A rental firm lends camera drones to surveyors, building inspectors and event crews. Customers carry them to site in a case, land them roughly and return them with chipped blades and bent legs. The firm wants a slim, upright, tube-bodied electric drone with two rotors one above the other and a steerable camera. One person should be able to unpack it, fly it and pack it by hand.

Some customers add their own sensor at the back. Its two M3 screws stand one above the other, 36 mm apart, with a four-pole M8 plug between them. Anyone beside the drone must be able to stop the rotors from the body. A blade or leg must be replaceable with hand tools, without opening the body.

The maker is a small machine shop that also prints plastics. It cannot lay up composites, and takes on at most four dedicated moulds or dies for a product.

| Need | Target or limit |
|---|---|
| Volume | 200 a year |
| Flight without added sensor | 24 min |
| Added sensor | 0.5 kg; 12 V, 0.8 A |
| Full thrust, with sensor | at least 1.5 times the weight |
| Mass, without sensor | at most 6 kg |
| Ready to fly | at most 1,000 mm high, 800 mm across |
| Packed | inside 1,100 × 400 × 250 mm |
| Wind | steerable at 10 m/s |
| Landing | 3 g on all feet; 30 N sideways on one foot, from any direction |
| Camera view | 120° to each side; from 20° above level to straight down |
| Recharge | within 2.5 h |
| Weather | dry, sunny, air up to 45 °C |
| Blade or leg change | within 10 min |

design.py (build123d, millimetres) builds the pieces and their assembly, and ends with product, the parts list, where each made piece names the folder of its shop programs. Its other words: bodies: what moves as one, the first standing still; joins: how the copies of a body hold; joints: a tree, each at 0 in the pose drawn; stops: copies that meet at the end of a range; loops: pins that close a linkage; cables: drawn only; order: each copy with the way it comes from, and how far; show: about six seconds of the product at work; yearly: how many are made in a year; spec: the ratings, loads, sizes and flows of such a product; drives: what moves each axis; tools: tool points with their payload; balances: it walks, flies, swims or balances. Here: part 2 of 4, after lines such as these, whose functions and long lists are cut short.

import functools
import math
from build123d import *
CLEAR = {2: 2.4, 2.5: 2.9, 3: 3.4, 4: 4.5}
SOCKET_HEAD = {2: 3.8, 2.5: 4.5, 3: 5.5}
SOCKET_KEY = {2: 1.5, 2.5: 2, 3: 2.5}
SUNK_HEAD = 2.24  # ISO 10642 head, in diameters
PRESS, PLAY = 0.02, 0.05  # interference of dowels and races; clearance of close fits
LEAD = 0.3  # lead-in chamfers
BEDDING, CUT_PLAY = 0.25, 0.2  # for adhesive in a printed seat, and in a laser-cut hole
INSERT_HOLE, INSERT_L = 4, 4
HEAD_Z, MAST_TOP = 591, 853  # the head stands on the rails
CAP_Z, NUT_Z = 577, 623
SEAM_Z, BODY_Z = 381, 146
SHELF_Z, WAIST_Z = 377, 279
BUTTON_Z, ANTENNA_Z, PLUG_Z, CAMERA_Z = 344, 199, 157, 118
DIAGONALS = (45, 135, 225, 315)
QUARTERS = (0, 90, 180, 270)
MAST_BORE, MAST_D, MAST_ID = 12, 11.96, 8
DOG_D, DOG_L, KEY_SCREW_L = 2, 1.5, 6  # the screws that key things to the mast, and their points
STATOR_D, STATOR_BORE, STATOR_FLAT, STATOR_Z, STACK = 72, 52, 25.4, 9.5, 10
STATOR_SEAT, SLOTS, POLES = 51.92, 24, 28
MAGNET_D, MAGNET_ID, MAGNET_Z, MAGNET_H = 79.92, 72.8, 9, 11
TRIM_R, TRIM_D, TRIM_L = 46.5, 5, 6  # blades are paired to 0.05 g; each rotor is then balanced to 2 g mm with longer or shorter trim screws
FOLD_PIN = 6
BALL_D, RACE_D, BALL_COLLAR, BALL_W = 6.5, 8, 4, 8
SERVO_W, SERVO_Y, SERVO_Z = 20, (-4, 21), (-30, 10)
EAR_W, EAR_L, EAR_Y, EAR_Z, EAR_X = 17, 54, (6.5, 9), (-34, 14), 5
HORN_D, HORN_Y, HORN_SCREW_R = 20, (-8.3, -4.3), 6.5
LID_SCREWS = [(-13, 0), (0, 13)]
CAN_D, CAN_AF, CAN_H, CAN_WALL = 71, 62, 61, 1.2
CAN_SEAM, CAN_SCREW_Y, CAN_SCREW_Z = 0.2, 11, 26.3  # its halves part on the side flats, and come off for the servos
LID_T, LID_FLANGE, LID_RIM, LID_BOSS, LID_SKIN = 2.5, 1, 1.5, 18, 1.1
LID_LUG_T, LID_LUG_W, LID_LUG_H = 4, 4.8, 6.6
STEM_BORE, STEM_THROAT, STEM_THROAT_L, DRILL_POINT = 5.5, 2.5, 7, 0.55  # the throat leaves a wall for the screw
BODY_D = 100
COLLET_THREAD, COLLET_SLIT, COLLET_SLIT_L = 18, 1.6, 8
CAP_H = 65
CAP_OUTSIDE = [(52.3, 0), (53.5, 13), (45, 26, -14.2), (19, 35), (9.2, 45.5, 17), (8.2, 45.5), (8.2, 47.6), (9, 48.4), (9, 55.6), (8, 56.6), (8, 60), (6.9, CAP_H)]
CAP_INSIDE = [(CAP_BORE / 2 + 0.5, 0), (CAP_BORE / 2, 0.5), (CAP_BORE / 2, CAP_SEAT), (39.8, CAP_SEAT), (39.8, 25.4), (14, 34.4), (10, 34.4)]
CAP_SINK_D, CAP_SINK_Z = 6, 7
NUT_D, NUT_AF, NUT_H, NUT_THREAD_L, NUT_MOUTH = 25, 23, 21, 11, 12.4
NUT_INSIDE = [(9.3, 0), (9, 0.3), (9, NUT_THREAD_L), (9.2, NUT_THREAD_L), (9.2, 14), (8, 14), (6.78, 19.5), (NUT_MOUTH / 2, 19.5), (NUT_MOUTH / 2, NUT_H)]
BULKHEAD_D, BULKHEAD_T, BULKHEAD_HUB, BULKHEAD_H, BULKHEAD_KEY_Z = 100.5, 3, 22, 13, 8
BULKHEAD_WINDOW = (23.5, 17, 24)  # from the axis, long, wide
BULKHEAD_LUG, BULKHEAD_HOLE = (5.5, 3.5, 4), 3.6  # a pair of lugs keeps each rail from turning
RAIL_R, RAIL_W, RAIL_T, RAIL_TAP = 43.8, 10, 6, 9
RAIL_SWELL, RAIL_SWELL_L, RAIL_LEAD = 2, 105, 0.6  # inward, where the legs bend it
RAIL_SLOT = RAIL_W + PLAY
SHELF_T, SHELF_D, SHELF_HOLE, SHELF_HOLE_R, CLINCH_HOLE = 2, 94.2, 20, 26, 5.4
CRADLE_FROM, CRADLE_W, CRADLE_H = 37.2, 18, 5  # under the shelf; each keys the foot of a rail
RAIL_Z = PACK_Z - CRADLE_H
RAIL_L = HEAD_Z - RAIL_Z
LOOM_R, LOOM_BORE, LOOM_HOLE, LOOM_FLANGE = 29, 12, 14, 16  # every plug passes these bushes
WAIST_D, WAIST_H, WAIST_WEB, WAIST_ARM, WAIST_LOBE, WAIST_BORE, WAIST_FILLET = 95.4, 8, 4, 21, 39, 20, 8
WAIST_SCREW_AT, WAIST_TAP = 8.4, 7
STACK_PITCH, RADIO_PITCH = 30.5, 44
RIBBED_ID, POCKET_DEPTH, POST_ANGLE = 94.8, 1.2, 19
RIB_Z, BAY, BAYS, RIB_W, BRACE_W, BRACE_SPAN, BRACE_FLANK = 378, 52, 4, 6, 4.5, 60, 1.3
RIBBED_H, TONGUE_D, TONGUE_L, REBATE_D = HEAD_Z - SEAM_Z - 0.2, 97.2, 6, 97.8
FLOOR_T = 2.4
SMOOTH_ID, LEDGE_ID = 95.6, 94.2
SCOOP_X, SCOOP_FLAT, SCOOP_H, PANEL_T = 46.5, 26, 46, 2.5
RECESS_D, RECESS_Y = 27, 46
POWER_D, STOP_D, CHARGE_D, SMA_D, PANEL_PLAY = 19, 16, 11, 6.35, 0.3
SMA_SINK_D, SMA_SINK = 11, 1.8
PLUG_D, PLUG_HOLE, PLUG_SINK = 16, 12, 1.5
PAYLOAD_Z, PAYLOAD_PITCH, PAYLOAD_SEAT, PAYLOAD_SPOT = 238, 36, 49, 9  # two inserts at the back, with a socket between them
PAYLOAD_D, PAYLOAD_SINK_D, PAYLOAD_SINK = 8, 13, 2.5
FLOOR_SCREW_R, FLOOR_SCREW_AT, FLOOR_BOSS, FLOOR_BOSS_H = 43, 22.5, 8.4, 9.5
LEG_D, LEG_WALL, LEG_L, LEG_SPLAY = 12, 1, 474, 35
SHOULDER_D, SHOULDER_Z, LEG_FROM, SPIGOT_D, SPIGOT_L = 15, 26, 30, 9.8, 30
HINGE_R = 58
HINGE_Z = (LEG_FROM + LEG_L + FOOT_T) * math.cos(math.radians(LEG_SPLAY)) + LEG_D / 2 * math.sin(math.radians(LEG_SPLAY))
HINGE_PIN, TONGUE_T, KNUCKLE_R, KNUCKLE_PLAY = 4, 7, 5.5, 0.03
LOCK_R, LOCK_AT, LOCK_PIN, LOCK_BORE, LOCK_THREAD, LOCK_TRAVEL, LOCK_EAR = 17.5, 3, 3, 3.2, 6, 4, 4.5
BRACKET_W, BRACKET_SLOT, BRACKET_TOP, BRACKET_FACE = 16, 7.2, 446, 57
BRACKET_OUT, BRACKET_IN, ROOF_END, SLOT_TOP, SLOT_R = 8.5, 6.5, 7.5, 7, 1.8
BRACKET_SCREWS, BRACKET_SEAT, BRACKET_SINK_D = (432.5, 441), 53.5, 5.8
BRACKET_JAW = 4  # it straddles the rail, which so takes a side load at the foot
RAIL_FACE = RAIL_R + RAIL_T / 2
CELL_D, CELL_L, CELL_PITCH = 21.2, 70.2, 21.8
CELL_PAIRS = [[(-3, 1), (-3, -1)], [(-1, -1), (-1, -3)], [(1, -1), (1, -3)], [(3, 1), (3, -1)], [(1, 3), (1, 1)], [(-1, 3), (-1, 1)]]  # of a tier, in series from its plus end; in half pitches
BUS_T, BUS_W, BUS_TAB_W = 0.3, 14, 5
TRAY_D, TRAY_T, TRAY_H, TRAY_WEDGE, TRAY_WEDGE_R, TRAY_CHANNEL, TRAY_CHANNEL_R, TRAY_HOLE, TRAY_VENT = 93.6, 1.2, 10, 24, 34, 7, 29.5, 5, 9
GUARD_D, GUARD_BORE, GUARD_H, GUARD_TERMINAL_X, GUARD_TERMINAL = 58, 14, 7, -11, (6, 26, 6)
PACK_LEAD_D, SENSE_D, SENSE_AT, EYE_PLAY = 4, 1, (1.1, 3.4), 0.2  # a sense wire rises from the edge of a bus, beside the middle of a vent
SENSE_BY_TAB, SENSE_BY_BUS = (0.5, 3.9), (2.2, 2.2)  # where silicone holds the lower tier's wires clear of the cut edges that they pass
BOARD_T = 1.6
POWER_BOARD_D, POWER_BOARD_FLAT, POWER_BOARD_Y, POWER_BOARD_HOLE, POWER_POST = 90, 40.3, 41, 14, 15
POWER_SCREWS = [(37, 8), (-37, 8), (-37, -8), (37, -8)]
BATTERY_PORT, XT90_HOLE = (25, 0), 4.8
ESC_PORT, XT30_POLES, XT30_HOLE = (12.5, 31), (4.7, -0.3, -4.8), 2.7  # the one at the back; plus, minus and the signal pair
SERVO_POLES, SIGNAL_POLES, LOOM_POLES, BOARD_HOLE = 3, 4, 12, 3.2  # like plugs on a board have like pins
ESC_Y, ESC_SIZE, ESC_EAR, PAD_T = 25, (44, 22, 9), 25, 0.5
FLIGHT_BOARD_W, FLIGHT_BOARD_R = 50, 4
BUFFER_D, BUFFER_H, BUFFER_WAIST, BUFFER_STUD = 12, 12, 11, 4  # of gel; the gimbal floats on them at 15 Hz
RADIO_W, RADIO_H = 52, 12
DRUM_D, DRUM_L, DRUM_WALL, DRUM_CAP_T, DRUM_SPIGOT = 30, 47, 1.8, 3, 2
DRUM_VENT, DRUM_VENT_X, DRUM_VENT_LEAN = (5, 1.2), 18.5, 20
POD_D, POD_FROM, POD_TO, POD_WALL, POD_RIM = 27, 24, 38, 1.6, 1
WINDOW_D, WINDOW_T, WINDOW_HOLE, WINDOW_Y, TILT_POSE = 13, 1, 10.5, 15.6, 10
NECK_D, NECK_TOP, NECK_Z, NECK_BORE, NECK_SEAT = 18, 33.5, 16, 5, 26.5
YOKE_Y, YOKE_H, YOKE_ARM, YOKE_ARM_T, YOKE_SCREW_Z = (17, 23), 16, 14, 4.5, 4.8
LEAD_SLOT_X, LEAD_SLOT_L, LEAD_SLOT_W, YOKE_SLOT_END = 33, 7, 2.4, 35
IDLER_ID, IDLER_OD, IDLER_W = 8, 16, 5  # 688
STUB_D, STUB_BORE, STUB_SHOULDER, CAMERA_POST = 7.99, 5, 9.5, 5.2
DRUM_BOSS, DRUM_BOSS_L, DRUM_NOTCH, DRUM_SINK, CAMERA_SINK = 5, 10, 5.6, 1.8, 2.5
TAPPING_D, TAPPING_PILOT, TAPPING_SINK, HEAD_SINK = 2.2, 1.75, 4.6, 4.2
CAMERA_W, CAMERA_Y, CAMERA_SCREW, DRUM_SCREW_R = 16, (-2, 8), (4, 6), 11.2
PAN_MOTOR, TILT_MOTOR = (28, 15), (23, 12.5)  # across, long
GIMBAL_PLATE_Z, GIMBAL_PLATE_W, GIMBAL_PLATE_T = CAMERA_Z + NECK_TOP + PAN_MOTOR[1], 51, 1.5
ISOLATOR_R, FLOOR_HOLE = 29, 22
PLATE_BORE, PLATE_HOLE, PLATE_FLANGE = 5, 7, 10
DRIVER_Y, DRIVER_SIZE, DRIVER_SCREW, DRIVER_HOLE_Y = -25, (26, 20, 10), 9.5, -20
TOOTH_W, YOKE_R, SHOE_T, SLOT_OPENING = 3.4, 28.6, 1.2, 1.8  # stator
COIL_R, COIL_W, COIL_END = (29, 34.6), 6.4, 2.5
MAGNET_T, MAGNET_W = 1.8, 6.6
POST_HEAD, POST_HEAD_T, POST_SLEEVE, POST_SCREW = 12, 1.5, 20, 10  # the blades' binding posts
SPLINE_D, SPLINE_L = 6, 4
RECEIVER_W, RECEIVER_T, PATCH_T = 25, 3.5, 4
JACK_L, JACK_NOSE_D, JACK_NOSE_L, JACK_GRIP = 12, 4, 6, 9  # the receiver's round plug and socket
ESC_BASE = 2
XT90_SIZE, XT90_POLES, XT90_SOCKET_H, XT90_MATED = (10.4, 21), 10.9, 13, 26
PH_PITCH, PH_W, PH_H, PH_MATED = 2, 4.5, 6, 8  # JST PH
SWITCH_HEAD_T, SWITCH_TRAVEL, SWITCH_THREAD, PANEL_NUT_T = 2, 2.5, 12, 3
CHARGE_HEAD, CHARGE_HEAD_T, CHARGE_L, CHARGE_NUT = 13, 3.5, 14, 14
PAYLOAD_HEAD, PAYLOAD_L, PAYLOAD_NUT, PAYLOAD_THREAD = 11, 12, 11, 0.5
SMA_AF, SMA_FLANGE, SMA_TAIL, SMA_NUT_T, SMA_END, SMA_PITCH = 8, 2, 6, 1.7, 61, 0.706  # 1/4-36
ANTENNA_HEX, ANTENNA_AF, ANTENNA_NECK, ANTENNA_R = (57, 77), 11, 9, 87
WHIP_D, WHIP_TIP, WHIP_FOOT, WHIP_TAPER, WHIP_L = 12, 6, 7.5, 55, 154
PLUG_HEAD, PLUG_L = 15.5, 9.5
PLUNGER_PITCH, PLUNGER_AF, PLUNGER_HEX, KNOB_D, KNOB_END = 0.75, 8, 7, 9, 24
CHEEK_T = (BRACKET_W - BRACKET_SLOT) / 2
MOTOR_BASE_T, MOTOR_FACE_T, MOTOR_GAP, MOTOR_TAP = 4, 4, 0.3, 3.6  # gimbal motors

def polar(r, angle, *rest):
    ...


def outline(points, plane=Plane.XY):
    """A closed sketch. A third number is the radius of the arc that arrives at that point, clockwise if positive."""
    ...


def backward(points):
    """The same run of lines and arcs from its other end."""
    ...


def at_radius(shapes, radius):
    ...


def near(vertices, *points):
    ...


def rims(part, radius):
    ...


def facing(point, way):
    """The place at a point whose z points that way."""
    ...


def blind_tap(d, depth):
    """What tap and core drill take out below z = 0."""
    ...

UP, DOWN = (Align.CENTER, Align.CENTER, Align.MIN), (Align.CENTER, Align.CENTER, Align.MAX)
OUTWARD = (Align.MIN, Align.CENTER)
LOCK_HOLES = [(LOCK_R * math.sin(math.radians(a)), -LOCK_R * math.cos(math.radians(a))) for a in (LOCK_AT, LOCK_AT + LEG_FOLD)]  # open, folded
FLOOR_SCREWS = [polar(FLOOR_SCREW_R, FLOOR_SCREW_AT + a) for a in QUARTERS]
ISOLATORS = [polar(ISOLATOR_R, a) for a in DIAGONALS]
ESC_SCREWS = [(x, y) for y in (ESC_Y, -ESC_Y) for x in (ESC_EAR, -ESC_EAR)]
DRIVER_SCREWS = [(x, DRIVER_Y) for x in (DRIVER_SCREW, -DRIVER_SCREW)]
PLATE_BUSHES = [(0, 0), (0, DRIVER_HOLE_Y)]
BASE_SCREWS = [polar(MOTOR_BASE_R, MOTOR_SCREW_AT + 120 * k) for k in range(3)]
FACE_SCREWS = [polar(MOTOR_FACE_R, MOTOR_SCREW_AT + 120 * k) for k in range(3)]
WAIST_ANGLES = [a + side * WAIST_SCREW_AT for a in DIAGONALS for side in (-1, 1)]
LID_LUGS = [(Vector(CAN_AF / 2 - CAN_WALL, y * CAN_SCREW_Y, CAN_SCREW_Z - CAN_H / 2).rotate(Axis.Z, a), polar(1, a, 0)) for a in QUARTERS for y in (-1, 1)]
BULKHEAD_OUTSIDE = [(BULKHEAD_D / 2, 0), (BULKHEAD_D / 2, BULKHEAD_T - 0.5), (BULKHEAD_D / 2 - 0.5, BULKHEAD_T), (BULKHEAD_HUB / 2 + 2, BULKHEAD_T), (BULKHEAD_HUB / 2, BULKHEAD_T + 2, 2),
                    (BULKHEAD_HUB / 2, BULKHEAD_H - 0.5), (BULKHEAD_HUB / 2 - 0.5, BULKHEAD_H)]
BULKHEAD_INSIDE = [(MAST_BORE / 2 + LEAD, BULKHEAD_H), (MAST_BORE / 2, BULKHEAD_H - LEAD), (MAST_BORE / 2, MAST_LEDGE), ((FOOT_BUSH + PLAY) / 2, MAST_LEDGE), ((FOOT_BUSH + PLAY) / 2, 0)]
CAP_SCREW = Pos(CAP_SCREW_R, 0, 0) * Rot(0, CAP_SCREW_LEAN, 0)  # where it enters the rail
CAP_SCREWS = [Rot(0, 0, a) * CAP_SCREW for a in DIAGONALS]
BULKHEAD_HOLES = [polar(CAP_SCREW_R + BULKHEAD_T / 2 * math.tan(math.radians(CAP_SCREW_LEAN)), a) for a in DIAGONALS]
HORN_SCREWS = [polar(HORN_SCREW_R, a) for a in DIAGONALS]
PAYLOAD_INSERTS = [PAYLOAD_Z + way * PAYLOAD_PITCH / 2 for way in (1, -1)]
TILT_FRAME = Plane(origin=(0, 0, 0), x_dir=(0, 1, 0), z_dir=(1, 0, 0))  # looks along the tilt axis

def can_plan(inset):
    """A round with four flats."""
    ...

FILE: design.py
def make_can_lid():
    """It has lugs at all four flats, so that it fits either end."""
    with BuildPart() as lid:
        extrude(can_plan(0), amount=-LID_FLANGE)
        extrude(can_plan(CAN_WALL), amount=-LID_T)
        with BuildSketch(Plane.XY.offset(-LID_SKIN)):
            add(can_plan(CAN_WALL + LID_RIM))
            Circle(LID_BOSS, mode=Mode.SUBTRACT)
        extrude(amount=-LID_T, mode=Mode.SUBTRACT)
        with Locations(*[Plane(origin=at, x_dir=(0, 0, 1), z_dir=way) for at, way in LID_LUGS]):
            with Locations((CAN_H / 2 - CAN_SCREW_Z - LID_LUG_H / 2, 0, 0)):
                Box(LID_LUG_H, LID_LUG_W, LID_LUG_T, align=DOWN)
            Hole(2 / 2, depth=LID_LUG_T)
        Hole(MAST_BORE / 2 + 0.1)
        with Locations(*LID_SCREWS):
            CounterSinkHole(CLEAR[2.5] / 2, SUNK_HEAD * 2.5 / 2, counter_sink_angle=90)
    return lid.part


# ---- Cap and frame


def make_collet_nut():
    with BuildPart() as nut:
        revolve(outline([*NUT_INSIDE, (NUT_D / 2, NUT_H), (NUT_D / 2, 0)], Plane.XZ), axis=Axis.Z)
        Box(2 * NUT_D, NUT_AF, 4 * NUT_H, mode=Mode.INTERSECT)
    return nut.part


def make_cap():
    """Its neck ends in a collet, which the nut closes on the mast."""
    with BuildPart() as cap:
        revolve(outline([*CAP_OUTSIDE, (MAST_BORE / 2, CAP_H), (MAST_BORE / 2, CAP_INSIDE[-1][1]), *backward(CAP_INSIDE)], Plane.XZ), axis=Axis.Z)
        with BuildSketch(Plane.XY.offset(CAP_H)):
            for angle in QUARTERS[:2]:
                Rectangle(2 * COLLET_THREAD, COLLET_SLIT, rotation=angle)
        extrude(amount=-COLLET_SLIT_L, mode=Mode.SUBTRACT)
        with Locations(*[Pos(0, 0, HEAD_Z - CAP_Z) * screw * Pos(0, 0, CAP_SINK_Z) for screw in CAP_SCREWS]):
            Cylinder(CAP_SINK_D / 2, CAP_H, align=UP, mode=Mode.SUBTRACT)
            Hole(CLEAR[3] / 2, depth=CAP_SINK_Z)
    return cap.part


def make_top_bulkhead():
    """Seats and keys the foot of the mast, and takes the speed controllers' heat to the cap."""
    reach, long, wide = BULKHEAD_WINDOW
    with BuildPart() as bulkhead:
        revolve(outline([*BULKHEAD_OUTSIDE, *BULKHEAD_INSIDE], Plane.XZ), axis=Axis.Z)
        with BuildSketch():
            with PolarLocations(RAIL_R - RAIL_T / 2, 4, 45):
                with GridLocations(0, RAIL_SLOT + BULKHEAD_LUG[1], 1, 2):
                    Rectangle(*BULKHEAD_LUG[:2], align=OUTWARD)
        extrude(amount=-BULKHEAD_LUG[2])
        with BuildSketch():
            with PolarLocations(reach, 2):
                RectangleRounded(long, wide, 6)
            for places, d in ((BULKHEAD_HOLES, BULKHEAD_HOLE), (POWER_SCREWS, 3), (ESC_SCREWS, 2.5)):
                with Locations(*places):
                    Circle(d / 2)
        extrude(amount=BULKHEAD_T, mode=Mode.SUBTRACT)
        with Locations((0, 0, BULKHEAD_KEY_Z)):
            Cylinder(3 / 2, BULKHEAD_HUB + 1, rotation=(0, 90, 0), mode=Mode.SUBTRACT)
    return bulkhead.part


def make_rail():
    """x points out of the body."""
    with BuildPart() as rail:
        Box(RAIL_T, RAIL_W, RAIL_L, align=UP)
        with Locations((-RAIL_SWELL, 0, 0)):
            Box(RAIL_T, RAIL_W, RAIL_SWELL_L, align=UP)
        ends = rail.edges().filter_by(Axis.X).group_by(Axis.Z)
        chamfer(ends[0] + ends[-1], RAIL_LEAD)
        with Locations(*[(0, 0, z - RAIL_Z) for z in BRACKET_SCREWS]):
            Cylinder(3 / 2, 2 * RAIL_T, rotation=(0, 90, 0), mode=Mode.SUBTRACT)
        with Locations(facing((0, 0, 0), (0, 0, -1)), Pos(-RAIL_R, 0, RAIL_L) * CAP_SCREW):
            add(blind_tap(3, RAIL_TAP), mode=Mode.SUBTRACT)
    return rail.part


def make_shelf():
    with BuildPart() as shelf:
        Cylinder(SHELF_D / 2, SHELF_T, align=UP)
        with BuildSketch():
            with PolarLocations(CRADLE_FROM, 4, 45):
                Rectangle(SHELF_D, CRADLE_W, align=OUTWARD)
            Circle(SHELF_D / 2, mode=Mode.INTERSECT)
        extrude(amount=-CRADLE_H)
        with BuildSketch(Plane.XY.offset(SHELF_T)):
            with PolarLocations(CRADLE_FROM - 0.2, 4, 45):
                RectangleRounded(SHELF_D, RAIL_SLOT, SLOT_R, align=OUTWARD)
        extrude(amount=-CRADLE_H, mode=Mode.SUBTRACT)
        Hole(CLINCH_HOLE / 2)
        for radius, start, d in ((RAIL_R, 45, CLEAR[3]), (LOOM_R, 45, LOOM_HOLE + PLAY), (SHELF_HOLE_R, 0, SHELF_HOLE)):
            with PolarLocations(radius, 4, start):
                Hole(d / 2)
    return shelf.part


def make_waist_bulkhead():
    """A cross whose arms lie on the body's diagonals."""
    with BuildPart() as waist:
        with BuildSketch() as plan:
            for angle in QUARTERS[:2]:
                Rectangle(BODY_D, WAIST_ARM, rotation=angle)
            fillet(at_radius(plan.vertices(), WAIST_ARM / math.sqrt(2)), WAIST_FILLET)
            Circle(WAIST_D / 2, mode=Mode.INTERSECT)
            Circle(WAIST_BORE / 2, mode=Mode.SUBTRACT)
        extrude(amount=WAIST_H)
        with Locations((0, 0, WAIST_WEB)):
            Cylinder(WAIST_LOBE, WAIST_H, align=UP, mode=Mode.SUBTRACT)
        for radius, d in ((RAIL_R, CLEAR[3]), (STACK_PITCH / math.sqrt(2), 3), (RADIO_PITCH / math.sqrt(2), 2.5)):
            with PolarLocations(radius, 4):
                Hole(d / 2)
        with Locations(*[facing(polar(WAIST_D / 2, a - 45, WAIST_H / 2), polar(1, a - 45, 0)) for a in WAIST_ANGLES]):
            add(blind_tap(2.5, WAIST_TAP), mode=Mode.SUBTRACT)
    return waist.part


# ---- Shells


@functools.cache
def brace(lean):
    """A diagonal rib with sloping flanks, which follows the shell's round."""
    half = BRACE_W / 2 * math.hypot(BAY, BRACE_SPAN) / BRACE_SPAN
    with BuildPart() as rib:
        for k in range(-4, 5):
            x = k * BRACE_SPAN / 7.5
            z = lean * x * BAY / BRACE_SPAN
            flanks = [(-math.sqrt((BODY_D / 2 + rise) ** 2 - x * x), half - BRACE_FLANK * rise) for rise in (1.5, -POCKET_DEPTH - 0.5)]
            with BuildSketch(Plane.YZ.offset(x)):
                add(outline([*[(y, z + h) for y, h in flanks], *[(y, z - h) for y, h in flanks[::-1]]]))
        loft()
    return rib.part


def shell_pockets(lean):
    """The eight triangular pockets of the front face; lean is the way in which the lowest brace rises."""
    out, floor, reach = BODY_D / 2 + 1, BODY_D / 2 - POCKET_DEPTH, 45 - POST_ANGLE / 2
    with BuildPart() as pockets:
        for bay in range(BAYS):
            low = RIB_Z - SEAM_Z + bay * BAY + RIB_W / 2
            high = low + BAY - RIB_W
            groove = [(out, low - 1), (floor, low + POCKET_DEPTH), (floor, high - POCKET_DEPTH), (out, high + 1)]
            revolve(Rot(0, 0, -90 - reach) * outline(groove, Plane.XZ), axis=Axis.Z, revolution_arc=2 * reach)
            add(Pos(0, 0, (low + high) / 2) * brace(lean * (-1) ** bay), mode=Mode.SUBTRACT)
    return pockets.part


def on_leg(radius, z):
    """A point of the body's radial plane, in the leg's coordinates."""
    turn = math.radians(LEG_SPLAY)
    u, h = radius - HINGE_R, z - HINGE_Z
    return (u * math.cos(turn) + h * math.sin(turn), h * math.cos(turn) - u * math.sin(turn))


def bracket_edge(radius):
    """The height at which the bracket's inner edge crosses that radius."""
    turn = math.radians(LEG_SPLAY)
    return HINGE_Z - (BRACKET_IN + (radius - HINGE_R) * math.cos(turn)) / math.sin(turn)


def make_ribbed_shell():
    with BuildPart() as shell:
        Cylinder(BODY_D / 2, RIBBED_H, rotation=(0, 0, DIAGONALS[0]), align=UP)
        Cylinder(TONGUE_D / 2, TONGUE_L, align=DOWN)
        Hole(RIBBED_ID / 2)
        for k, angle in enumerate(QUARTERS):
            add(Rot(0, 0, angle) * shell_pockets((-1) ** k), mode=Mode.SUBTRACT)
        sill = [(r, bracket_edge(r) - 0.4 - SEAM_Z) for r in (RAIL_R, BODY_D / 2 + 1)]
        window = [*sill, *[(r, BRACKET_TOP + 0.25 - SEAM_Z) for r, _ in sill[::-1]]]
        for angle in DIAGONALS:  # the leg brackets seat on the rails through these
            extrude(Rot(0, 0, angle) * outline(window, Plane.XZ), amount=BRACKET_W / 2 + 0.25, both=True, mode=Mode.SUBTRACT)
    return shell.part


def scoops(inset):
    """The side scoops, or, set in by the wall, the pads behind them."""
    rise, run = BODY_D / 2 - SCOOP_X, (SCOOP_H - SCOOP_FLAT) / 2
    x, far = SCOOP_X - inset, SCOOP_FLAT / 2 + 2 * run
    with BuildPart() as pair:
        with BuildSketch(Plane.XZ) as side:
            add(outline([(x + 2 * rise, -far), (x, -SCOOP_FLAT / 2), (x, SCOOP_FLAT / 2), (x + 2 * rise, far)]))
            fillet(side.vertices().group_by(Axis.X)[0], 20)
        extrude(amount=BODY_D / 2, both=True)
        mirror(about=Plane.YZ)
    return Pos(0, 0, BUTTON_Z - BODY_Z) * pair.part


def make_smooth_shell():
    high, inner, step = SEAM_Z - BODY_Z, SMOOTH_ID / 2, (REBATE_D - SMOOTH_ID) / 2
    ledge, lip = WAIST_Z - BODY_Z - 0.1, (SMOOTH_ID - LEDGE_ID) / 2
    front, back, right, left = (0, -1, 0), (0, 1, 0), (1, 0, 0), (-1, 0, 0)
    button, antenna, plug, payload = BUTTON_Z - BODY_Z, ANTENNA_Z - BODY_Z, PLUG_Z - BODY_Z, PAYLOAD_Z - BODY_Z
    with BuildPart() as shell:
        wall = [(inner, 0), (inner, ledge - 2), (inner - lip, ledge - 2 + lip), (inner - lip, ledge - lip), (inner, ledge), (inner, high - TONGUE_L - 0.3 - step), (inner + step, high - TONGUE_L - 0.3), (inner + step, high), (BODY_D / 2, high), (BODY_D / 2, 0)]
        revolve(outline(wall, Plane.XZ), axis=Axis.Z)
        with BuildPart() as pads:
            add(scoops(PANEL_T))
            for way, z, seat, d in ((front, button, RECESS_Y, RECESS_D + 3), (front, plug, BODY_D / 2 - PLUG_SINK, PLUG_D + 1), (right, antenna, BODY_D / 2 - SMA_SINK, SMA_SINK_D + 2), (left, antenna, BODY_D / 2 - SMA_SINK, SMA_SINK_D + 2),
                                    (back, payload, BODY_D / 2 - PAYLOAD_SINK, PAYLOAD_SINK_D + 2), *[(back, z - BODY_Z, PAYLOAD_SEAT + PANEL_T - INSERT_L - 1, PAYLOAD_SPOT) for z in PAYLOAD_INSERTS]):
                with Locations(facing(Vector(way) * (seat - PANEL_T) + Vector(0, 0, z), way)):
                    Cone(d / 2, d / 2 + 9, 9, align=UP)
            nose = FLOOR_SCREW_R - FLOOR_BOSS / 2
            boss = [(nose, 0), (nose, FLOOR_BOSS_H), (BODY_D / 2, FLOOR_BOSS_H + BODY_D / 2 - nose), (BODY_D / 2, 0)]
            for angle in QUARTERS:
                extrude(Rot(0, 0, angle + FLOOR_SCREW_AT) * outline(boss, Plane.XZ), amount=FLOOR_BOSS / 2, both=True)
            with Locations((0, 0, FLOOR_T)):
                Cylinder(inner + 0.5, high, align=UP, mode=Mode.INTERSECT)
        add(scoops(0), mode=Mode.SUBTRACT)
        holes = [(front, button, RECESS_Y, RECESS_D, POWER_D + PANEL_PLAY), (front, plug, BODY_D / 2 - PLUG_SINK, PLUG_D, PLUG_HOLE), (right, button, SCOOP_X, None, STOP_D + PANEL_PLAY), (left, button, SCOOP_X, None, CHARGE_D + PANEL_PLAY),
                 (right, antenna, BODY_D / 2 - SMA_SINK, SMA_SINK_D, SMA_D + PANEL_PLAY), (left, antenna, BODY_D / 2 - SMA_SINK, SMA_SINK_D, SMA_D + PANEL_PLAY),
                 (back, payload, BODY_D / 2 - PAYLOAD_SINK, PAYLOAD_SINK_D, PAYLOAD_D + PANEL_PLAY), *[(back, z - BODY_Z, PAYLOAD_SEAT, PAYLOAD_SPOT, INSERT_HOLE) for z in PAYLOAD_INSERTS]]
        for way, z, seat, recess, d in holes:
            with Locations(facing(Vector(way) * seat + Vector(0, 0, z), way)):
                Hole(d / 2, depth=INSERT_L + 1.5)
                if recess:
                    Cylinder(recess / 2, RECESS_D, align=UP, mode=Mode.SUBTRACT)
        with Locations(*[facing(polar(BODY_D / 2 - 0.1, a, WAIST_Z + WAIST_H / 2 - BODY_Z), polar(1, a, 0)) for a in WAIST_ANGLES]):
            CounterSinkHole(CLEAR[2.5] / 2, SUNK_HEAD * 2.5 / 2, depth=3, counter_sink_angle=90)
        with Locations(*FLOOR_SCREWS):
            Cylinder(INSERT_HOLE / 2, FLOOR_T + INSERT_L + 1.5, align=UP, mode=Mode.SUBTRACT)
    return shell.part


def make_floor():
    with BuildPart() as floor:
        Cylinder(SMOOTH_ID / 2 - 0.2, FLOOR_T, align=UP)
        with Locations(*ISOLATORS):
            Cylinder(FLOOR_BOSS / 2, GIMBAL_PLATE_Z - BUFFER_H - BODY_Z, align=UP)
        with Locations(*[(x, y, GIMBAL_PLATE_Z - BUFFER_H - BODY_Z) for x, y in ISOLATORS]):
            Cylinder(INSERT_HOLE / 2, INSERT_L + 1.5, align=DOWN, mode=Mode.SUBTRACT)
        Hole(FLOOR_HOLE / 2)
        with Locations(*[facing((x, y, 0), (0, 0, -1)) for x, y in FLOOR_SCREWS]):
            CounterSinkHole(CLEAR[3] / 2, SUNK_HEAD * 3 / 2, depth=FLOOR_T, counter_sink_angle=90)
    return floor.part


# ---- Legs


def make_leg_bracket():
    seat, turn = RAIL_FACE - BRACKET_JAW, math.radians(LEG_SPLAY)
    (x, z), boss = LOCK_HOLES[0], KNUCKLE_R
    crease = (BRACKET_OUT, (BRACKET_OUT * math.cos(turn) + HINGE_R - BRACKET_FACE) / math.sin(turn))
    side = [on_leg(seat, bracket_edge(seat)), on_leg(seat, BRACKET_TOP), on_leg(BRACKET_FACE, BRACKET_TOP), crease, (BRACKET_OUT, -ROOF_END), (x + boss, z), (x, z - boss, boss), (x - boss, z, boss), (-BRACKET_IN, -ROOF_END)]
    outward = (math.cos(turn), 0, -math.sin(turn))
    with BuildPart() as bracket:
        with BuildSketch(Plane.XZ) as flank:
            add(outline(side))
            fillet(near(flank.vertices(), crease), 8)
            fillet(near(flank.vertices(), side[2]), 1.5)
        extrude(amount=BRACKET_W / 2, both=True)
        for wall, end in ((KNUCKLE_R, SLOT_TOP), (2 * BRACKET_OUT, -ROOF_END)):  # the slot, and its mouth below the roof
            with BuildSketch(Plane.YZ.offset(wall)):
                with Locations((0, end)):
                    RectangleRounded(BRACKET_SLOT, 2 * LOCK_R, SLOT_R, align=(Align.CENTER, Align.MAX))
            extrude(amount=-4 * BRACKET_OUT, mode=Mode.SUBTRACT)
        Cylinder((HINGE_PIN - PRESS) / 2, 2 * BRACKET_W, rotation=(90, 0, 0), mode=Mode.SUBTRACT)
        with Locations(facing((x, 0, z), (0, 1, 0))):
            Cylinder(LOCK_THREAD / 2, BRACKET_W, align=UP, mode=Mode.SUBTRACT)
        x, z = on_leg(RAIL_FACE, BRACKET_SCREWS[0])
        with Locations(Plane(origin=(x, 0, z), x_dir=(0, 1, 0), z_dir=outward)):  # the channel for the rail
            Box(RAIL_SLOT, 2 * BRACKET_W, BRACKET_JAW, align=DOWN, mode=Mode.SUBTRACT)
        for height in BRACKET_SCREWS:
            x, z = on_leg(BRACKET_SEAT, height)
            with Locations(facing((x, 0, z), outward)):
                Cylinder(BRACKET_SINK_D / 2, BRACKET_W, align=UP, mode=Mode.SUBTRACT)
                Hole(CLEAR[3] / 2, depth=BRACKET_W)
    return bracket.part


def make_leg_knuckle():
    r, (x, z), ear = KNUCKLE_R, LOCK_HOLES[1], LOCK_EAR
    side = [(-r, -SHOULDER_Z), (-r, 0), (0, r, r), (r, 0, r), (r, z + ear), (x, z + ear), (x + ear, z, ear), (x + ear, z - 2), (r, 3 - SHOULDER_Z), (r, -SHOULDER_Z)]
    with BuildPart() as knuckle:
        with BuildSketch(Plane.XZ) as tongue:
            add(outline(side))
            fillet(near(tongue.vertices(), side[4], side[8]), SLOT_R)
            fillet(near(tongue.vertices(), side[7]), 3)
            Circle((HINGE_PIN + KNUCKLE_PLAY) / 2, mode=Mode.SUBTRACT)
            with Locations(*LOCK_HOLES):
                Circle(LOCK_BORE / 2, mode=Mode.SUBTRACT)
        extrude(amount=TONGUE_T / 2, both=True)
        with Locations((0, 0, -SHOULDER_Z)):
            Cylinder(SHOULDER_D / 2, LEG_FROM - SHOULDER_Z, align=DOWN)
        with Locations((0, 0, -LEG_FROM)):
            Cylinder(SPIGOT_D / 2, SPIGOT_L, align=DOWN)
        chamfer(knuckle.edges().group_by(Axis.Z)[0], 0.5)
    return knuckle.part


def make_leg():
    with BuildPart() as leg:
        Cylinder(LEG_D / 2, LEG_L, align=DOWN)
        Hole(LEG_D / 2 - LEG_WALL)
    return leg.part


# ---- Battery


def cell_places(group):
    return [(x * CELL_PITCH / 2, y * CELL_PITCH / 2) for x, y in group]

def sense_wire(vent, side, end):
    """The lower tier's wire passes the tab of one tier and a bus of the other."""
    passes = (SENSE_BY_TAB, SENSE_BY_BUS) if vent in TAB_VENTS else (SENSE_BY_BUS, SENSE_BY_TAB)
    at, *way = (tuple(Vector(polar(CELL_PITCH, vent)) + Vector(x, side * y))[:2] for x, y in (SENSE_AT, *passes))
    return SENSE_D, at, end, way


CELLS = [cell for pair in CELL_PAIRS for cell in cell_places(pair)]
TAB_VENTS = (180, 90)
# The leads of a tier: diameter, place, whether they start over (1) or under (-1) the cells, and the lower tier's way through the upper one's trays
TIER_LEADS = [(PACK_LEAD_D, at, 1, (at, at)) for at in (polar(CELL_PITCH, a) for a in TAB_VENTS)]
TIER_LEADS += [sense_wire(*wire) for wire in ((180, -1, -1), (270, -1, 1), (0, -1, -1), (0, 1, 1), (90, 1, -1))]


def bus_strips(runs):
    with BuildSketch() as strips:
        for a, b, wide in runs:
            with Locations(((a[0] + b[0]) / 2, (a[1] + b[1]) / 2)):
                SlotCenterToCenter(math.dist(a, b), wide, rotation=math.degrees(math.atan2(b[1] - a[1], b[0] - a[0])))
    return strips.sketch


def make_end_bus():
    """Joins the pair of cells at an end of a tier; its tab reaches under a vent, for the lead."""
    with BuildPart() as bus:
        extrude(bus_strips([(*cell_places([(0, 1), (0, -1)]), BUS_W), (*cell_places([(0, 0), (1, 0)]), BUS_TAB_W)]), amount=BUS_T)
    return bus.part


def make_link_bus():
    """Puts two pairs that stand abreast in series."""
    cells = cell_places([(1, 1), (-1, 1), (-1, -1), (1, -1)])
    with BuildPart() as bus:
        extrude(bus_strips([(a, b, BUS_W) for a, b in zip(cells, [*cells[1:], cells[0]])]), amount=BUS_T)
    return bus.part


def make_step_bus():
    """Puts two pairs that stand staggered in series."""
    with BuildPart() as bus:
        extrude(bus_strips([(a, b, BUS_W) for a, b in zip(CELLS[:3], CELLS[1:])]), amount=BUS_T)
    return bus.part


def make_cell_tray():
    with BuildPart() as tray:
        Cylinder(TRAY_D / 2, TRAY_T, align=UP)
        with BuildSketch():  # wedges that hold the outer cells
            with PolarLocations(TRAY_WEDGE_R, 4, 45):
                Rectangle(TRAY_D, TRAY_WEDGE, align=OUTWARD)
            Circle(TRAY_D / 2, mode=Mode.INTERSECT)
            with Locations(*CELLS):
                Circle(CELL_PITCH / 2 + PLAY, mode=Mode.SUBTRACT)
        extrude(amount=TRAY_H)
        with BuildSketch():  # keyways for the rails and the brackets' jaws, and channels for the leads
            with PolarLocations(RAIL_FACE - BRACKET_JAW - 0.3, 4, 45):
                Rectangle(2 * RAIL_T, BRACKET_W + 0.6, align=OUTWARD)
            with PolarLocations(RAIL_R - RAIL_T / 2 - RAIL_SWELL - 0.3, 4, 45):
                Rectangle(2 * RAIL_T, RAIL_W + 0.6, align=OUTWARD)
            with PolarLocations(TRAY_CHANNEL_R, 4, 45):
                RectangleRounded(TRAY_D, TRAY_CHANNEL, 1, align=OUTWARD)
            Circle(TRAY_HOLE / 2)
            with PolarLocations(CELL_PITCH, 4):  # vents, which the tiers' leads and sense wires pass
                Circle(TRAY_VENT / 2)
        extrude(amount=TRAY_H, mode=Mode.SUBTRACT)
    return tray.part


# ---- Boards


def make_power_board():
    with BuildPart() as board:
        with BuildSketch():
            Circle(POWER_BOARD_D / 2)
            Rectangle(2 * POWER_BOARD_FLAT, 2 * POWER_BOARD_FLAT, rotation=45, mode=Mode.INTERSECT)
            Rectangle(POWER_BOARD_D, 2 * POWER_BOARD_Y, mode=Mode.INTERSECT)  # the speed controllers' leads pass these flats
            Circle(POWER_BOARD_HOLE / 2, mode=Mode.SUBTRACT)
            poles = [(BATTERY_PORT[0], way * XT90_POLES / 2) for way in (1, -1)]
            pins = [(ESC_PORT[0] + x, way * ESC_PORT[1]) for x in XT30_POLES[:2] for way in (1, -1)]
            for places, d in ((POWER_SCREWS, BOARD_HOLE), (poles, XT90_HOLE), (pins, XT30_HOLE)):
                with Locations(*places):
                    Circle(d / 2, mode=Mode.SUBTRACT)
        extrude(amount=BOARD_T)
    return board.part


def make_flight_board():
    with BuildPart() as board:
        with BuildSketch():
            RectangleRounded(FLIGHT_BOARD_W, FLIGHT_BOARD_W, FLIGHT_BOARD_R)
            with GridLocations(STACK_PITCH, STACK_PITCH, 2, 2):
                Circle(BOARD_HOLE / 2, mode=Mode.SUBTRACT)
        extrude(amount=BOARD_T)
    return board.part


# ---- Gimbal; yoke, pod and drum lie about the tilt axis, x


def make_gimbal_plate():
    with BuildPart() as plate:
        with BuildSketch():
            RectangleRounded(GIMBAL_PLATE_W, GIMBAL_PLATE_W, 5)
            with Locations((0, DRIVER_Y + 2)):
                RectangleRounded(DRIVER_SIZE[0] + 2, 14, 3)
            for places, d in ((ISOLATORS, CLEAR[3]), ([*BASE_SCREWS, *DRIVER_SCREWS], CLEAR[2.5]), (PLATE_BUSHES, PLATE_HOLE + CUT_PLAY), ([(18, 0), (-18, 0), (0, 18)], 10)):
                with Locations(*places):
                    Circle(d / 2, mode=Mode.SUBTRACT)
        extrude(amount=GIMBAL_PLATE_T)
    return plate.part


def pod_side():
    """A pod and its arm, seen along the tilt axis."""
    with BuildSketch() as side:
        Circle(POD_D / 2)
        Rectangle(YOKE_Y[1], YOKE_H, align=OUTWARD)
    return side.sketch


def lead_slot(x, long):
    with BuildPart() as slot:
        with BuildSketch(Plane.XZ):
            with Locations((x, 0)):
                SlotOverall(long, LEAD_SLOT_W)
        extrude(amount=-YOKE_Y[1])
    return slot.part


YOKE_SCREWS = [(sum(YOKE_Y) / 2 - 0.6, z) for z in (YOKE_SCREW_Z, -YOKE_SCREW_Z)]
DRUM_SCREWS = [(0, z) for z in (DRUM_SCREW_R, -DRUM_SCREW_R)]
CAMERA_SCREWS = [(CAMERA_SCREW[0], z) for z in (CAMERA_SCREW[1], -CAMERA_SCREW[1])]
DRUM_GAP, DRUM_SPIGOT_R = POD_FROM - DRUM_L / 2, DRUM_D / 2 - DRUM_WALL - 0.25
LINER_L = DRUM_SPIGOT + DRUM_CAP_T + DRUM_GAP + IDLER_W
STUB_PROFILE = [(STUB_D / 2 - LEAD, -DRUM_GAP - IDLER_W), (STUB_D / 2, LEAD - DRUM_GAP - IDLER_W), (STUB_D / 2, -DRUM_GAP), (STUB_SHOULDER / 2, -DRUM_GAP), (STUB_SHOULDER / 2, 0), (DRUM_D / 2, 0)]


def make_yoke():
    front, back = YOKE_Y
    top = NECK_Z + YOKE_ARM_T
    with BuildPart() as yoke:
        extrude(TILT_FRAME.offset(POD_FROM) * pod_side(), amount=POD_TO - POD_FROM)
        chamfer(yoke.edges().group_by(Axis.X)[-1], POD_RIM)
        add(lead_slot(POD_FROM, 2 * (YOKE_SLOT_END - POD_FROM)), mode=Mode.SUBTRACT)  # open to the mouth, so that the motor goes in with its leads on
        with Locations((0, front, 0)):
            Box(2 * POD_FROM, back - front, YOKE_H, align=(Align.CENTER, Align.MIN, Align.CENTER))
        riser = [(front, 0), (back, 0), (back, top - 4), (back - 4, top, -4), (0, top), (0, NECK_Z), (front - 5, NECK_Z), (front, NECK_Z - 5, 5)]
        extrude(outline(riser, TILT_FRAME), amount=YOKE_ARM / 2, both=True)
        with Locations((0, 0, NECK_Z)):
            Cylinder(NECK_D / 2, NECK_TOP - NECK_Z, align=UP)
        with Locations((0, 0, top)):  # the leads come down the neck and leave it at the back
            Cylinder(NECK_BORE / 2, NECK_TOP, align=UP, mode=Mode.SUBTRACT)
            Box(NECK_BORE - 1, NECK_D, 8, align=(Align.CENTER, Align.MIN, Align.MIN), mode=Mode.SUBTRACT)
        with Locations(*[facing((x, y, NECK_SEAT), (0, 0, -1)) for x, y in FACE_SCREWS]):
            Cylinder(HEAD_SINK / 2, NECK_SEAT - NECK_Z, align=UP, mode=Mode.SUBTRACT)
            Hole(CLEAR[2] / 2, depth=NECK_TOP - NECK_SEAT)
        with Locations(TILT_FRAME.offset(POD_FROM)):
            Cylinder(POD_D / 2 - POD_WALL, TILT_MOTOR[1] - POD_FROM + DRUM_L / 2, align=UP, mode=Mode.SUBTRACT)
        with Locations(*[TILT_FRAME.offset(POD_TO).location * Pos(x, y) for x, y in BASE_SCREWS]):
            CounterSinkHole(CLEAR[2.5] / 2, SUNK_HEAD * 2.5 / 2, depth=3, counter_sink_angle=90)
        with Locations(*[TILT_FRAME.offset(-POD_FROM).location * Pos(x, y) for x, y in YOKE_SCREWS]):
            Cylinder(TAPPING_PILOT / 2, 8, align=UP, mode=Mode.SUBTRACT)
    return yoke.part


def make_idler_pod():
    """Its bearing is bedded in epoxy while it sits on the drum's stub, and so takes the tilt motor's line."""
    inner = TILT_FRAME.offset(-POD_FROM)
    with BuildPart() as pod:
        extrude(inner * pod_side(), amount=POD_FROM - POD_TO)
        chamfer(pod.edges().group_by(Axis.X)[0], POD_RIM)
        with Locations(inner):
            Cylinder(IDLER_OD / 2 + BEDDING, IDLER_W, align=DOWN, mode=Mode.SUBTRACT)
            Cylinder(IDLER_OD / 2 - 1, POD_TO - POD_FROM - POD_WALL, align=DOWN, mode=Mode.SUBTRACT)
        add(lead_slot(-LEAD_SLOT_X, LEAD_SLOT_L), mode=Mode.SUBTRACT)
        with Locations(*[facing((-POD_FROM - 3, y, z), (-1, 0, 0)) for y, z in YOKE_SCREWS]):
            Cylinder(TAPPING_SINK / 2, POD_TO, align=UP, mode=Mode.SUBTRACT)
            Hole(CLEAR[2] / 2, depth=3)
    return pod.part


def drum_keys(wide):
    """From each screw of the cap out to the drum's wall."""
    with BuildSketch() as keys:
        with PolarLocations(DRUM_SCREW_R + 1, 2, 90):
            SlotCenterToCenter(2, wide)
    return keys.sketch


def make_camera_drum():
    open_end, bore = DRUM_CAP_T - DRUM_L / 2, DRUM_D / 2 - DRUM_WALL
    with BuildPart() as drum:
        with Locations(TILT_FRAME.offset(open_end)):
            Cylinder(DRUM_D / 2, DRUM_L - DRUM_CAP_T, align=UP)
            Cylinder(bore, DRUM_L - DRUM_CAP_T - 2, align=UP, mode=Mode.SUBTRACT)
        with BuildSketch(TILT_FRAME.offset(open_end)):  # bosses for the cap's screws, which also clock it
            add(drum_keys(DRUM_BOSS))
            Circle(bore + 0.5, mode=Mode.INTERSECT)
            with Locations(*DRUM_SCREWS):
                Circle(TAPPING_PILOT / 2, mode=Mode.SUBTRACT)
        extrude(amount=DRUM_BOSS_L)
        with Locations(facing((0, -WINDOW_Y, 0), (0, -1, 0))):  # bezel of the window
            Cylinder(WINDOW_D / 2 + 1.2, WINDOW_Y - bore + 0.6, align=DOWN)
            CounterBoreHole(WINDOW_HOLE / 2, WINDOW_D / 2 + BEDDING, WINDOW_T, depth=5)
        with BuildSketch(Plane.XZ):
            with Locations((DRUM_VENT_X, 0)):
                SlotOverall(*DRUM_VENT, rotation=DRUM_VENT_LEAN)
        extrude(amount=DRUM_D, mode=Mode.SUBTRACT)
        with Locations(*[TILT_FRAME.offset(DRUM_L / 2).location * Pos(x, y) for x, y in FACE_SCREWS]):
            Hole(CLEAR[2] / 2, depth=2)
    return drum.part


def make_drum_cap():
    """Closes the drum, carries and cools the camera, and ends in the idler's hollow stub. z runs into the drum."""
    with BuildPart() as cap:
        inside = DRUM_CAP_T + DRUM_SPIGOT
        revolve(outline([(STUB_BORE / 2, STUB_PROFILE[0][1]), *STUB_PROFILE, (DRUM_D / 2, DRUM_CAP_T), (DRUM_SPIGOT_R, DRUM_CAP_T), (DRUM_SPIGOT_R, inside), (STUB_BORE / 2, inside)], Plane.XZ), axis=Axis.Z)
        chamfer(rims(cap, STUB_BORE / 2), LEAD)
        extrude(Pos(0, 0, DRUM_CAP_T) * drum_keys(DRUM_NOTCH), amount=DRUM_SPIGOT, mode=Mode.SUBTRACT)
        with Locations(*CAMERA_SCREWS):
            Cylinder(CAMERA_POST / 2, (DRUM_L - CAMERA_W) / 2, align=UP)
        for places, d, deep in ((DRUM_SCREWS, TAPPING_SINK, DRUM_SINK), (CAMERA_SCREWS, HEAD_SINK, CAMERA_SINK)):
            with Locations(*[facing((x, y, 0), (0, 0, -1)) for x, y in places]):
                CounterBoreHole(CLEAR[2] / 2, d / 2, deep, depth=DRUM_L / 2)
    return cap.part


# ---- Bought parts


def hexagon(across_flats, low, high):
    with BuildPart() as prism:
        with BuildSketch(Plane.XY.offset(low)):
            RegularPolygon(across_flats / 2, 6, major_radius=False)
        extrude(amount=high - low)
    return prism.part


def shank(d, length):
    return [(d / 2, 0.12 * d - length), (0.38 * d, -length), (0, -length)]


def make_cap_screw(d, length):
    """ISO 4762"""
    r = SOCKET_HEAD[d] / 2
    with BuildPart() as screw:
        revolve(outline([(0, d), (r - 0.08 * d, d), (r, 0.9 * d), (r, 0), (d / 2, 0), *shank(d, length)], Plane.XZ), axis=Axis.Z)
        add(hexagon(SOCKET_KEY[d], 0.45 * d, d), mode=Mode.SUBTRACT)
    return screw.part


def make_sunk_screw(d, length):
    """ISO 10642"""
    r = SUNK_HEAD * d / 2
    with BuildPart() as screw:
        revolve(outline([(0, 0), (r, 0), (d / 2, d / 2 - r), *shank(d, length)], Plane.XZ), axis=Axis.Z)
        add(hexagon(SOCKET_KEY[d] - 0.5, -0.44 * d, 0), mode=Mode.SUBTRACT)
    return screw.part


def make_button_screw(d, length):
    """ISO 7380"""
    with BuildPart() as screw:
        revolve(outline([(0, 0.55 * d), (0.4 * d, 0.55 * d), (0.94 * d, 0.08 * d, d), (0.94 * d, 0), (d / 2, 0), *shank(d, length)], Plane.XZ), axis=Axis.Z)
        add(hexagon(SOCKET_KEY[d] - 0.5, 0.2 * d, d), mode=Mode.SUBTRACT)
    return screw.part


def make_set_screw(d, length):
    """ISO 4028"""
    with BuildPart() as screw:
        revolve(outline([(0, 0), (d / 2, 0), (d / 2, DOG_L + (d - DOG_D) / 2 - length), (DOG_D / 2, DOG_L - length), (DOG_D / 2, -length), (0, -length)], Plane.XZ), axis=Axis.Z)
        add(hexagon(d / 2, -0.4 * d, 0), mode=Mode.SUBTRACT)
    return screw.part


def make_trim_screw():
    """ISO 4026"""
    with BuildPart() as screw:
        revolve(outline([(0, 0), (TRIM_D / 2, 0), *shank(TRIM_D, TRIM_L)], Plane.XZ), axis=Axis.Z)
        add(hexagon(TRIM_D / 2, -TRIM_D / 2, 0), mode=Mode.SUBTRACT)
    return screw.part


def make_tapping_screw(length):
    d = TAPPING_D
    with BuildPart() as screw:
        revolve(outline([(0, 1.8), (1.4, 1.8), (2.1, 1), (2.1, 0), (d / 2, 0), (d / 2, 0.8 * d - length), (0.2, -length), (0, -length)], Plane.XZ), axis=Axis.Z)
        with BuildSketch(Plane.XY.offset(0.85)):
            for angle in QUARTERS[:2]:
                Rectangle(d, 0.5, rotation=angle)
        extrude(amount=d, mode=Mode.SUBTRACT)
    return screw.part


def make_dowel(d, length):
    """ISO 2338 and ISO 8734"""
    with BuildPart() as dowel:
        Cylinder(d / 2, length, align=UP)
        chamfer(rims(dowel, d / 2), 0.1 * d)
    return dowel.part


def make_sleeve(bore, *steps):
    """Any plain ring: its bore, and the diameter, bottom and top of each step."""
    with BuildPart() as sleeve:
        for d, low, high in steps:
            with Locations((0, 0, low)):
                Cylinder(d / 2, high - low, align=UP)
        if bore:
            Hole(bore / 2)
    return sleeve.part


def make_panel_nut(d, across_flats, thick):
    with BuildPart() as nut:
        add(hexagon(across_flats, 0, thick))
        Hole(d / 2)
    return nut.part


def make_lock_nut():
    """ISO 10511, M4"""
    with BuildPart() as nut:
        add(make_panel_nut(4, 7, 3.2))
        add(make_sleeve(4, (6.6, 3.2, 5)))
    return nut.part


def make_standoff(d, length, stud):
    with BuildPart() as standoff:
        add(hexagon(2 * d - 0.5 if d > 2.5 else 2 * d, 0, length))
        Cylinder(d / 2, stud, align=DOWN)
        with Locations((0, 0, length)):
            Hole(d / 2, depth=2.5 * d)
    return standoff.part


def make_buffer(d, high, waist):
    with BuildPart() as buffer:
        add(make_sleeve(0, (d, 0, 1), (waist, 1, high - 1), (d, high - 1, high), (3, -BUFFER_STUD, 0)))
        with Locations((0, 0, high)):
            Hole(3 / 2, depth=BUFFER_STUD + 0.5)
    return buffer.part


def make_outer_ring(inner, outside, wide):
    """With its shields, which stand back from the faces."""
    rim = outside - (outside - inner) * 0.45
    with BuildPart() as ring:
        add(make_sleeve(rim, (outside, 0, wide)))
        add(make_sleeve(inner + 0.4, (rim, 0.3, wide - 0.3)))
    return ring.part


def make_stator():
    with BuildPart() as stator:
        with BuildSketch(Plane.XY.offset(STATOR_Z)):
            Circle(STATOR_D / 2)
            Circle(STATOR_D / 2 - SHOE_T, mode=Mode.SUBTRACT)
            with PolarLocations(YOKE_R, SLOTS, 180 / SLOTS):
                Rectangle(STACK + SHOE_T, SLOT_OPENING, align=OUTWARD, mode=Mode.SUBTRACT)
            with PolarLocations(0, SLOTS):
                Rectangle(STATOR_D / 2 - SHOE_T / 2, TOOTH_W, align=OUTWARD)
            Circle(YOKE_R)
            Circle(STATOR_BORE / 2, mode=Mode.SUBTRACT)
            with Locations((STATOR_FLAT, 0)):
                Rectangle(2, 12, align=OUTWARD)
        extrude(amount=STACK)
        with BuildSketch(*[Plane(origin=polar(COIL_R[0], a, STATOR_Z + STACK / 2), x_dir=(0, 0, 1), z_dir=polar(1, a, 0)) for a in range(0, 360, 360 // SLOTS)]):
            SlotOverall(STACK + 2 * COIL_END, COIL_W)
        extrude(amount=COIL_R[1] - COIL_R[0])
    return stator.part


def make_magnet_ring():
    with BuildPart() as ring:
        with BuildSketch(Plane.XY.offset(MAGNET_Z)):
            Circle(MAGNET_D / 2)
            Circle(MAGNET_ID / 2 + MAGNET_T, mode=Mode.SUBTRACT)
            with PolarLocations(MAGNET_ID / 2, POLES):
                Rectangle(MAGNET_T + 0.5, MAGNET_W, align=OUTWARD)
        extrude(amount=MAGNET_H)
    return ring.part


def make_post_sleeve():
    with BuildPart() as sleeve:
        add(make_sleeve(0, (POST_HEAD, 0, POST_HEAD_T), (FOLD_PIN - PLAY, -POST_SLEEVE, 0)))
        add(hexagon(3, -1, POST_HEAD_T), mode=Mode.SUBTRACT)
        with Locations((0, 0, -POST_SLEEVE)):
            Cylinder(4 / 2, POST_SCREW + 2, align=UP, mode=Mode.SUBTRACT)
    return sleeve.part


def make_post_screw():
    with BuildPart() as screw:
        add(make_sleeve(0, (POST_HEAD, 0, POST_HEAD_T), (4, -POST_SCREW, 0)))
        add(hexagon(2.5, -0.5, POST_HEAD_T), mode=Mode.SUBTRACT)
    return screw.part


def make_ball(d, wide, bore):
    with BuildPart() as ball:
        Sphere(d / 2)
        Cylinder(bore * BALL_COLLAR / 5, wide)
        Cylinder(d, wide, mode=Mode.INTERSECT)
        Hole(bore / 2)
    return ball.part


def make_race(ball, d, wide):
    with BuildPart() as race:
        Cylinder(d / 2, wide)
        Sphere((ball + PLAY) / 2, mode=Mode.SUBTRACT)
    return race.part


def make_servo_case():
    (front, back), (low, high) = SERVO_Y, SERVO_Z
    with BuildPart() as case:
        with BuildSketch(Plane.XZ.offset(-front)):
            with Locations((0, (low + high) / 2)):
                RectangleRounded(SERVO_W, high - low, 1.5)
        extrude(amount=front - back)
        with BuildSketch(Plane.XZ.offset(-EAR_Y[0])):
            with Locations((0, sum(EAR_Z) / 2)):
                RectangleRounded(EAR_W, EAR_L, 1.5)
            with Locations(*[(x, z) for z in EAR_Z for x in (EAR_X, -EAR_X)]):
                Circle(3.2 / 2, mode=Mode.SUBTRACT)
        extrude(amount=EAR_Y[0] - EAR_Y[1])
        with Locations(facing((0, front, 0), (0, -1, 0))):
            Hole((SPLINE_D + PLAY) / 2, depth=SPLINE_L)
    return case.part


def make_servo_output():
    with BuildPart() as output:
        with Locations(facing((0, HORN_Y[1], 0), (0, -1, 0))):
            Cylinder(HORN_D / 2, HORN_Y[1] - HORN_Y[0], align=UP)
            Cylinder(SPLINE_D / 2, SPLINE_L, align=DOWN)
        with Locations(*[facing((x, HORN_Y[0], z), (0, -1, 0)) for x, z in HORN_SCREWS]):
            Hole(2.5 / 2, depth=HORN_Y[1] - HORN_Y[0])
    return output.part


def make_receiver():
    with BuildPart() as receiver:
        Box(RECEIVER_W, RECEIVER_W, RECEIVER_T, align=UP)
        with BuildSketch(Plane.XY.offset(RECEIVER_T)):
            RectangleRounded(RECEIVER_W - 1, RECEIVER_W - 1, 3)
        extrude(amount=PATCH_T)
    return receiver.part


def make_receiver_socket():
    with BuildPart() as socket:
        add(make_sleeve(0, (STEM_BORE - PLAY, 0, JACK_L)))
        Cylinder(JACK_NOSE_D / 2, JACK_NOSE_L, align=UP, mode=Mode.SUBTRACT)
    return socket.part


def make_receiver_plug():
    return make_sleeve(0, (STEM_BORE - PLAY, -JACK_GRIP, 0), (JACK_NOSE_D + PRESS, 0, JACK_NOSE_L))


def esc_plate(thick):
    with BuildPart() as plate:
        with BuildSketch():
            RectangleRounded(*ESC_SIZE[:2], 2)
            SlotCenterToCenter(2 * ESC_EAR, 6)
            with Locations((ESC_EAR, 0), (-ESC_EAR, 0)):
                Circle(CLEAR[2.5] / 2, mode=Mode.SUBTRACT)
        extrude(amount=-thick)
    return plate.part


def make_thermal_pad():
    return esc_plate(PAD_T)


def make_speed_controller():
    with BuildPart() as esc:
        add(esc_plate(ESC_BASE))
        with BuildSketch():
            RectangleRounded(*ESC_SIZE[:2], 2)
        extrude(amount=-ESC_SIZE[2])
    return esc.part


def make_socket(long, wide, high):
    """A shrouded header with a keyway."""
    with BuildPart() as socket:
        Box(long, wide, high, align=UP)
        with Locations((0, 0, high / 4)):
            Box(long - 1.2, wide - 1.2, high, align=UP, mode=Mode.SUBTRACT)
            Box(2, wide, high, align=(Align.CENTER, Align.MIN, Align.MIN), mode=Mode.SUBTRACT)
    return socket.part


def make_plug(long, wide, high, mated):
    with BuildPart() as plug:
        with Locations((0, 0, high / 4)):
            Box(long - 1.2 + PRESS, wide - 1.2 + PRESS, 0.75 * high, align=UP)
            Box(1.8, wide / 2, 0.75 * high, align=(Align.CENTER, Align.MIN, Align.MIN))
        with Locations((0, 0, high)):
            Box(long, wide, mated - high, align=UP)
    return plug.part


def header(poles):
    return ((poles - 1) * PH_PITCH + 3.9, PH_W, PH_H)


def make_cell():
    """Plus is up."""
    return make_sleeve(0, (CELL_D, 0, CELL_L - 0.5), (9, CELL_L - 0.5, CELL_L))


def make_module(size, taps=(), d=0):
    """A boxed electronic unit that stands on z = 0."""
    with BuildPart() as module:
        with BuildSketch():
            RectangleRounded(*size[:2], 2)
        extrude(amount=size[2])
        for x, y in taps:
            with Locations((x, y, size[2])):
                Hole(d / 2, depth=MOTOR_TAP)
    return module.part


def make_battery_module():
    """The tiers' leads rise through its eyes, and are soldered from above."""
    with BuildPart() as module:
        add(make_sleeve(GUARD_BORE, (GUARD_D, 0, GUARD_H)))
        for d, (x, y), _, way in TIER_LEADS:
            with Locations(way[1], (-x, -y)):
                Hole((d + EYE_PLAY) / 2)
        with Locations((GUARD_TERMINAL_X, 0, GUARD_H)):
            Box(*GUARD_TERMINAL, align=UP)
    return module.part


def make_radio():
    with BuildPart() as radio:
        add(make_module((RADIO_W, RADIO_W, RADIO_H)))
        with Locations(Rot(180, 0, 0)):
            with GridLocations(RADIO_PITCH, RADIO_PITCH, 2, 2):
                CounterBoreHole(CLEAR[2.5] / 2, 2.8, RADIO_H - 2, depth=RADIO_H)
    return radio.part


def make_switch_body(barrel, head, button, rise, depth, nut):
    with BuildPart() as body:
        add(make_sleeve(0, (head, 0, SWITCH_HEAD_T), (barrel, -SWITCH_THREAD, 0), (barrel - 2, -depth, 0)))
        chamfer(body.edges().group_by(Axis.Z)[-1], 0.8)
        with Locations((0, 0, SWITCH_HEAD_T)):
            Hole(button / 2 + PLAY, depth=SWITCH_HEAD_T + 2 * SWITCH_TRAVEL)
    return body.part


def make_switch_button(barrel, head, button, rise, depth, nut):
    with BuildPart() as cap:
        add(make_sleeve(0, (button, -SWITCH_TRAVEL, SWITCH_HEAD_T + rise)))
        chamfer(cap.edges().group_by(Axis.Z)[-1], LEAD)
    return cap.part


def make_charge_socket():
    with BuildPart() as socket:
        add(make_sleeve(0, (CHARGE_HEAD, 0, CHARGE_HEAD_T), (CHARGE_D, -CHARGE_L, 0)))
        fillet(socket.edges().group_by(Axis.Z)[-1], 1.5)
        add(make_sleeve(2.5, (5.8, -7, CHARGE_HEAD_T)), mode=Mode.SUBTRACT)
    return socket.part


def make_payload_socket():
    with BuildPart() as socket:
        add(make_sleeve(0, (PAYLOAD_HEAD, 0, PAYLOAD_SINK), (PAYLOAD_D, -PAYLOAD_L, 0)))
        add(make_sleeve(4.5, (6, -4, PAYLOAD_SINK)), mode=Mode.SUBTRACT)
    return socket.part


def make_antenna_socket():
    """z is the distance from the body's axis."""
    seat = BODY_D / 2 - SMA_SINK - PANEL_T
    with BuildPart() as socket:
        add(make_sleeve(0, (SMA_D, seat, SMA_END), (4, seat - SMA_FLANGE - SMA_TAIL, seat)))
        add(hexagon(SMA_AF, seat - SMA_FLANGE, seat))
    return socket.part


def make_antenna_base():
    with BuildPart() as base:
        add(Rot(0, 0, 30) * hexagon(ANTENNA_AF, *ANTENNA_HEX))
        add(make_sleeve(0, (ANTENNA_NECK, ANTENNA_HEX[1], ANTENNA_R - 3)))
        Cylinder(SMA_D / 2, SMA_END, align=UP, mode=Mode.SUBTRACT)
    return base.part


def make_antenna_whip():
    tip = WHIP_L - WHIP_FOOT
    with BuildPart() as whip:
        revolve(outline([(0, -WHIP_FOOT), (WHIP_D / 2, -WHIP_FOOT), (WHIP_D / 2, WHIP_TAPER), (WHIP_TIP / 2, tip - 1), (WHIP_TIP / 2 - 1, tip), (0, tip)], Plane.XZ), axis=Axis.Z)
        with Locations(facing((-3, 0, 0), (-1, 0, 0))):
            Cylinder(ANTENNA_NECK / 2, WHIP_D, align=UP, mode=Mode.SUBTRACT)
    return whip.part


def make_hole_plug():
    r = PLUG_HOLE / 2 - PLAY
    with BuildPart() as plug:
        revolve(outline([(0, PLUG_SINK), (PLUG_HEAD / 2 - LEAD, PLUG_SINK), (PLUG_HEAD / 2, PLUG_SINK - LEAD), (PLUG_HEAD / 2, 0), (r, 0), (r, -PANEL_T), (r + 0.4, -PANEL_T - 1.2), (r - 0.5, -PLUG_L), (r - 1.1, -PLUG_L), (r - 1.1, 0), (0, 0)], Plane.XZ), axis=Axis.Z)
        with BuildSketch(Plane.XY.offset(-0.8)):
            for angle in QUARTERS[:2]:
                Rectangle(PLUG_HEAD, 1.5, rotation=angle)
        extrude(amount=-PLUG_L, mode=Mode.SUBTRACT)
    return plug.part


def make_plunger_body():
    with BuildPart() as body:
        add(hexagon(PLUNGER_AF, 0, PLUNGER_HEX))
        Cylinder(LOCK_THREAD / 2, CHEEK_T, align=DOWN)
        Hole(LOCK_PIN / 2 + 0.02)
    return body.part


def make_plunger():
    pin, tip, foot, r = LOCK_PIN / 2 - 0.02, -CHEEK_T - LOCK_TRAVEL, PLUNGER_HEX, KNOB_D / 2
    with BuildPart() as plunger:
        revolve(outline([(0, tip), (pin - LEAD, tip), (pin, tip + LEAD), (pin, foot), (3, foot), (3, KNOB_END - 11), (r, KNOB_END - 5), (r, KNOB_END - 3), (r - 3, KNOB_END, -3), (0, KNOB_END)], Plane.XZ), axis=Axis.Z)
    return plunger.part


def make_motor_stator(d, length):
    with BuildPart() as stator:
        add(make_sleeve(NECK_BORE, (d, 0, MOTOR_BASE_T), (d - 4, 0, length - MOTOR_FACE_T - MOTOR_GAP)))
        with Locations(*BASE_SCREWS):
            Cylinder(2.5 / 2, MOTOR_TAP, align=UP, mode=Mode.SUBTRACT)
    return stator.part


def make_motor_rotor(d, length):
    with BuildPart() as rotor:
        add(make_sleeve(NECK_BORE, (d, MOTOR_BASE_T + MOTOR_GAP, length)))
        Cylinder(d / 2 - 2 + PLAY, length - MOTOR_FACE_T, align=UP, mode=Mode.SUBTRACT)
        with Locations(*[(x, y, length) for x, y in FACE_SCREWS]):
            Hole(2 / 2, depth=MOTOR_TAP)
    return rotor.part
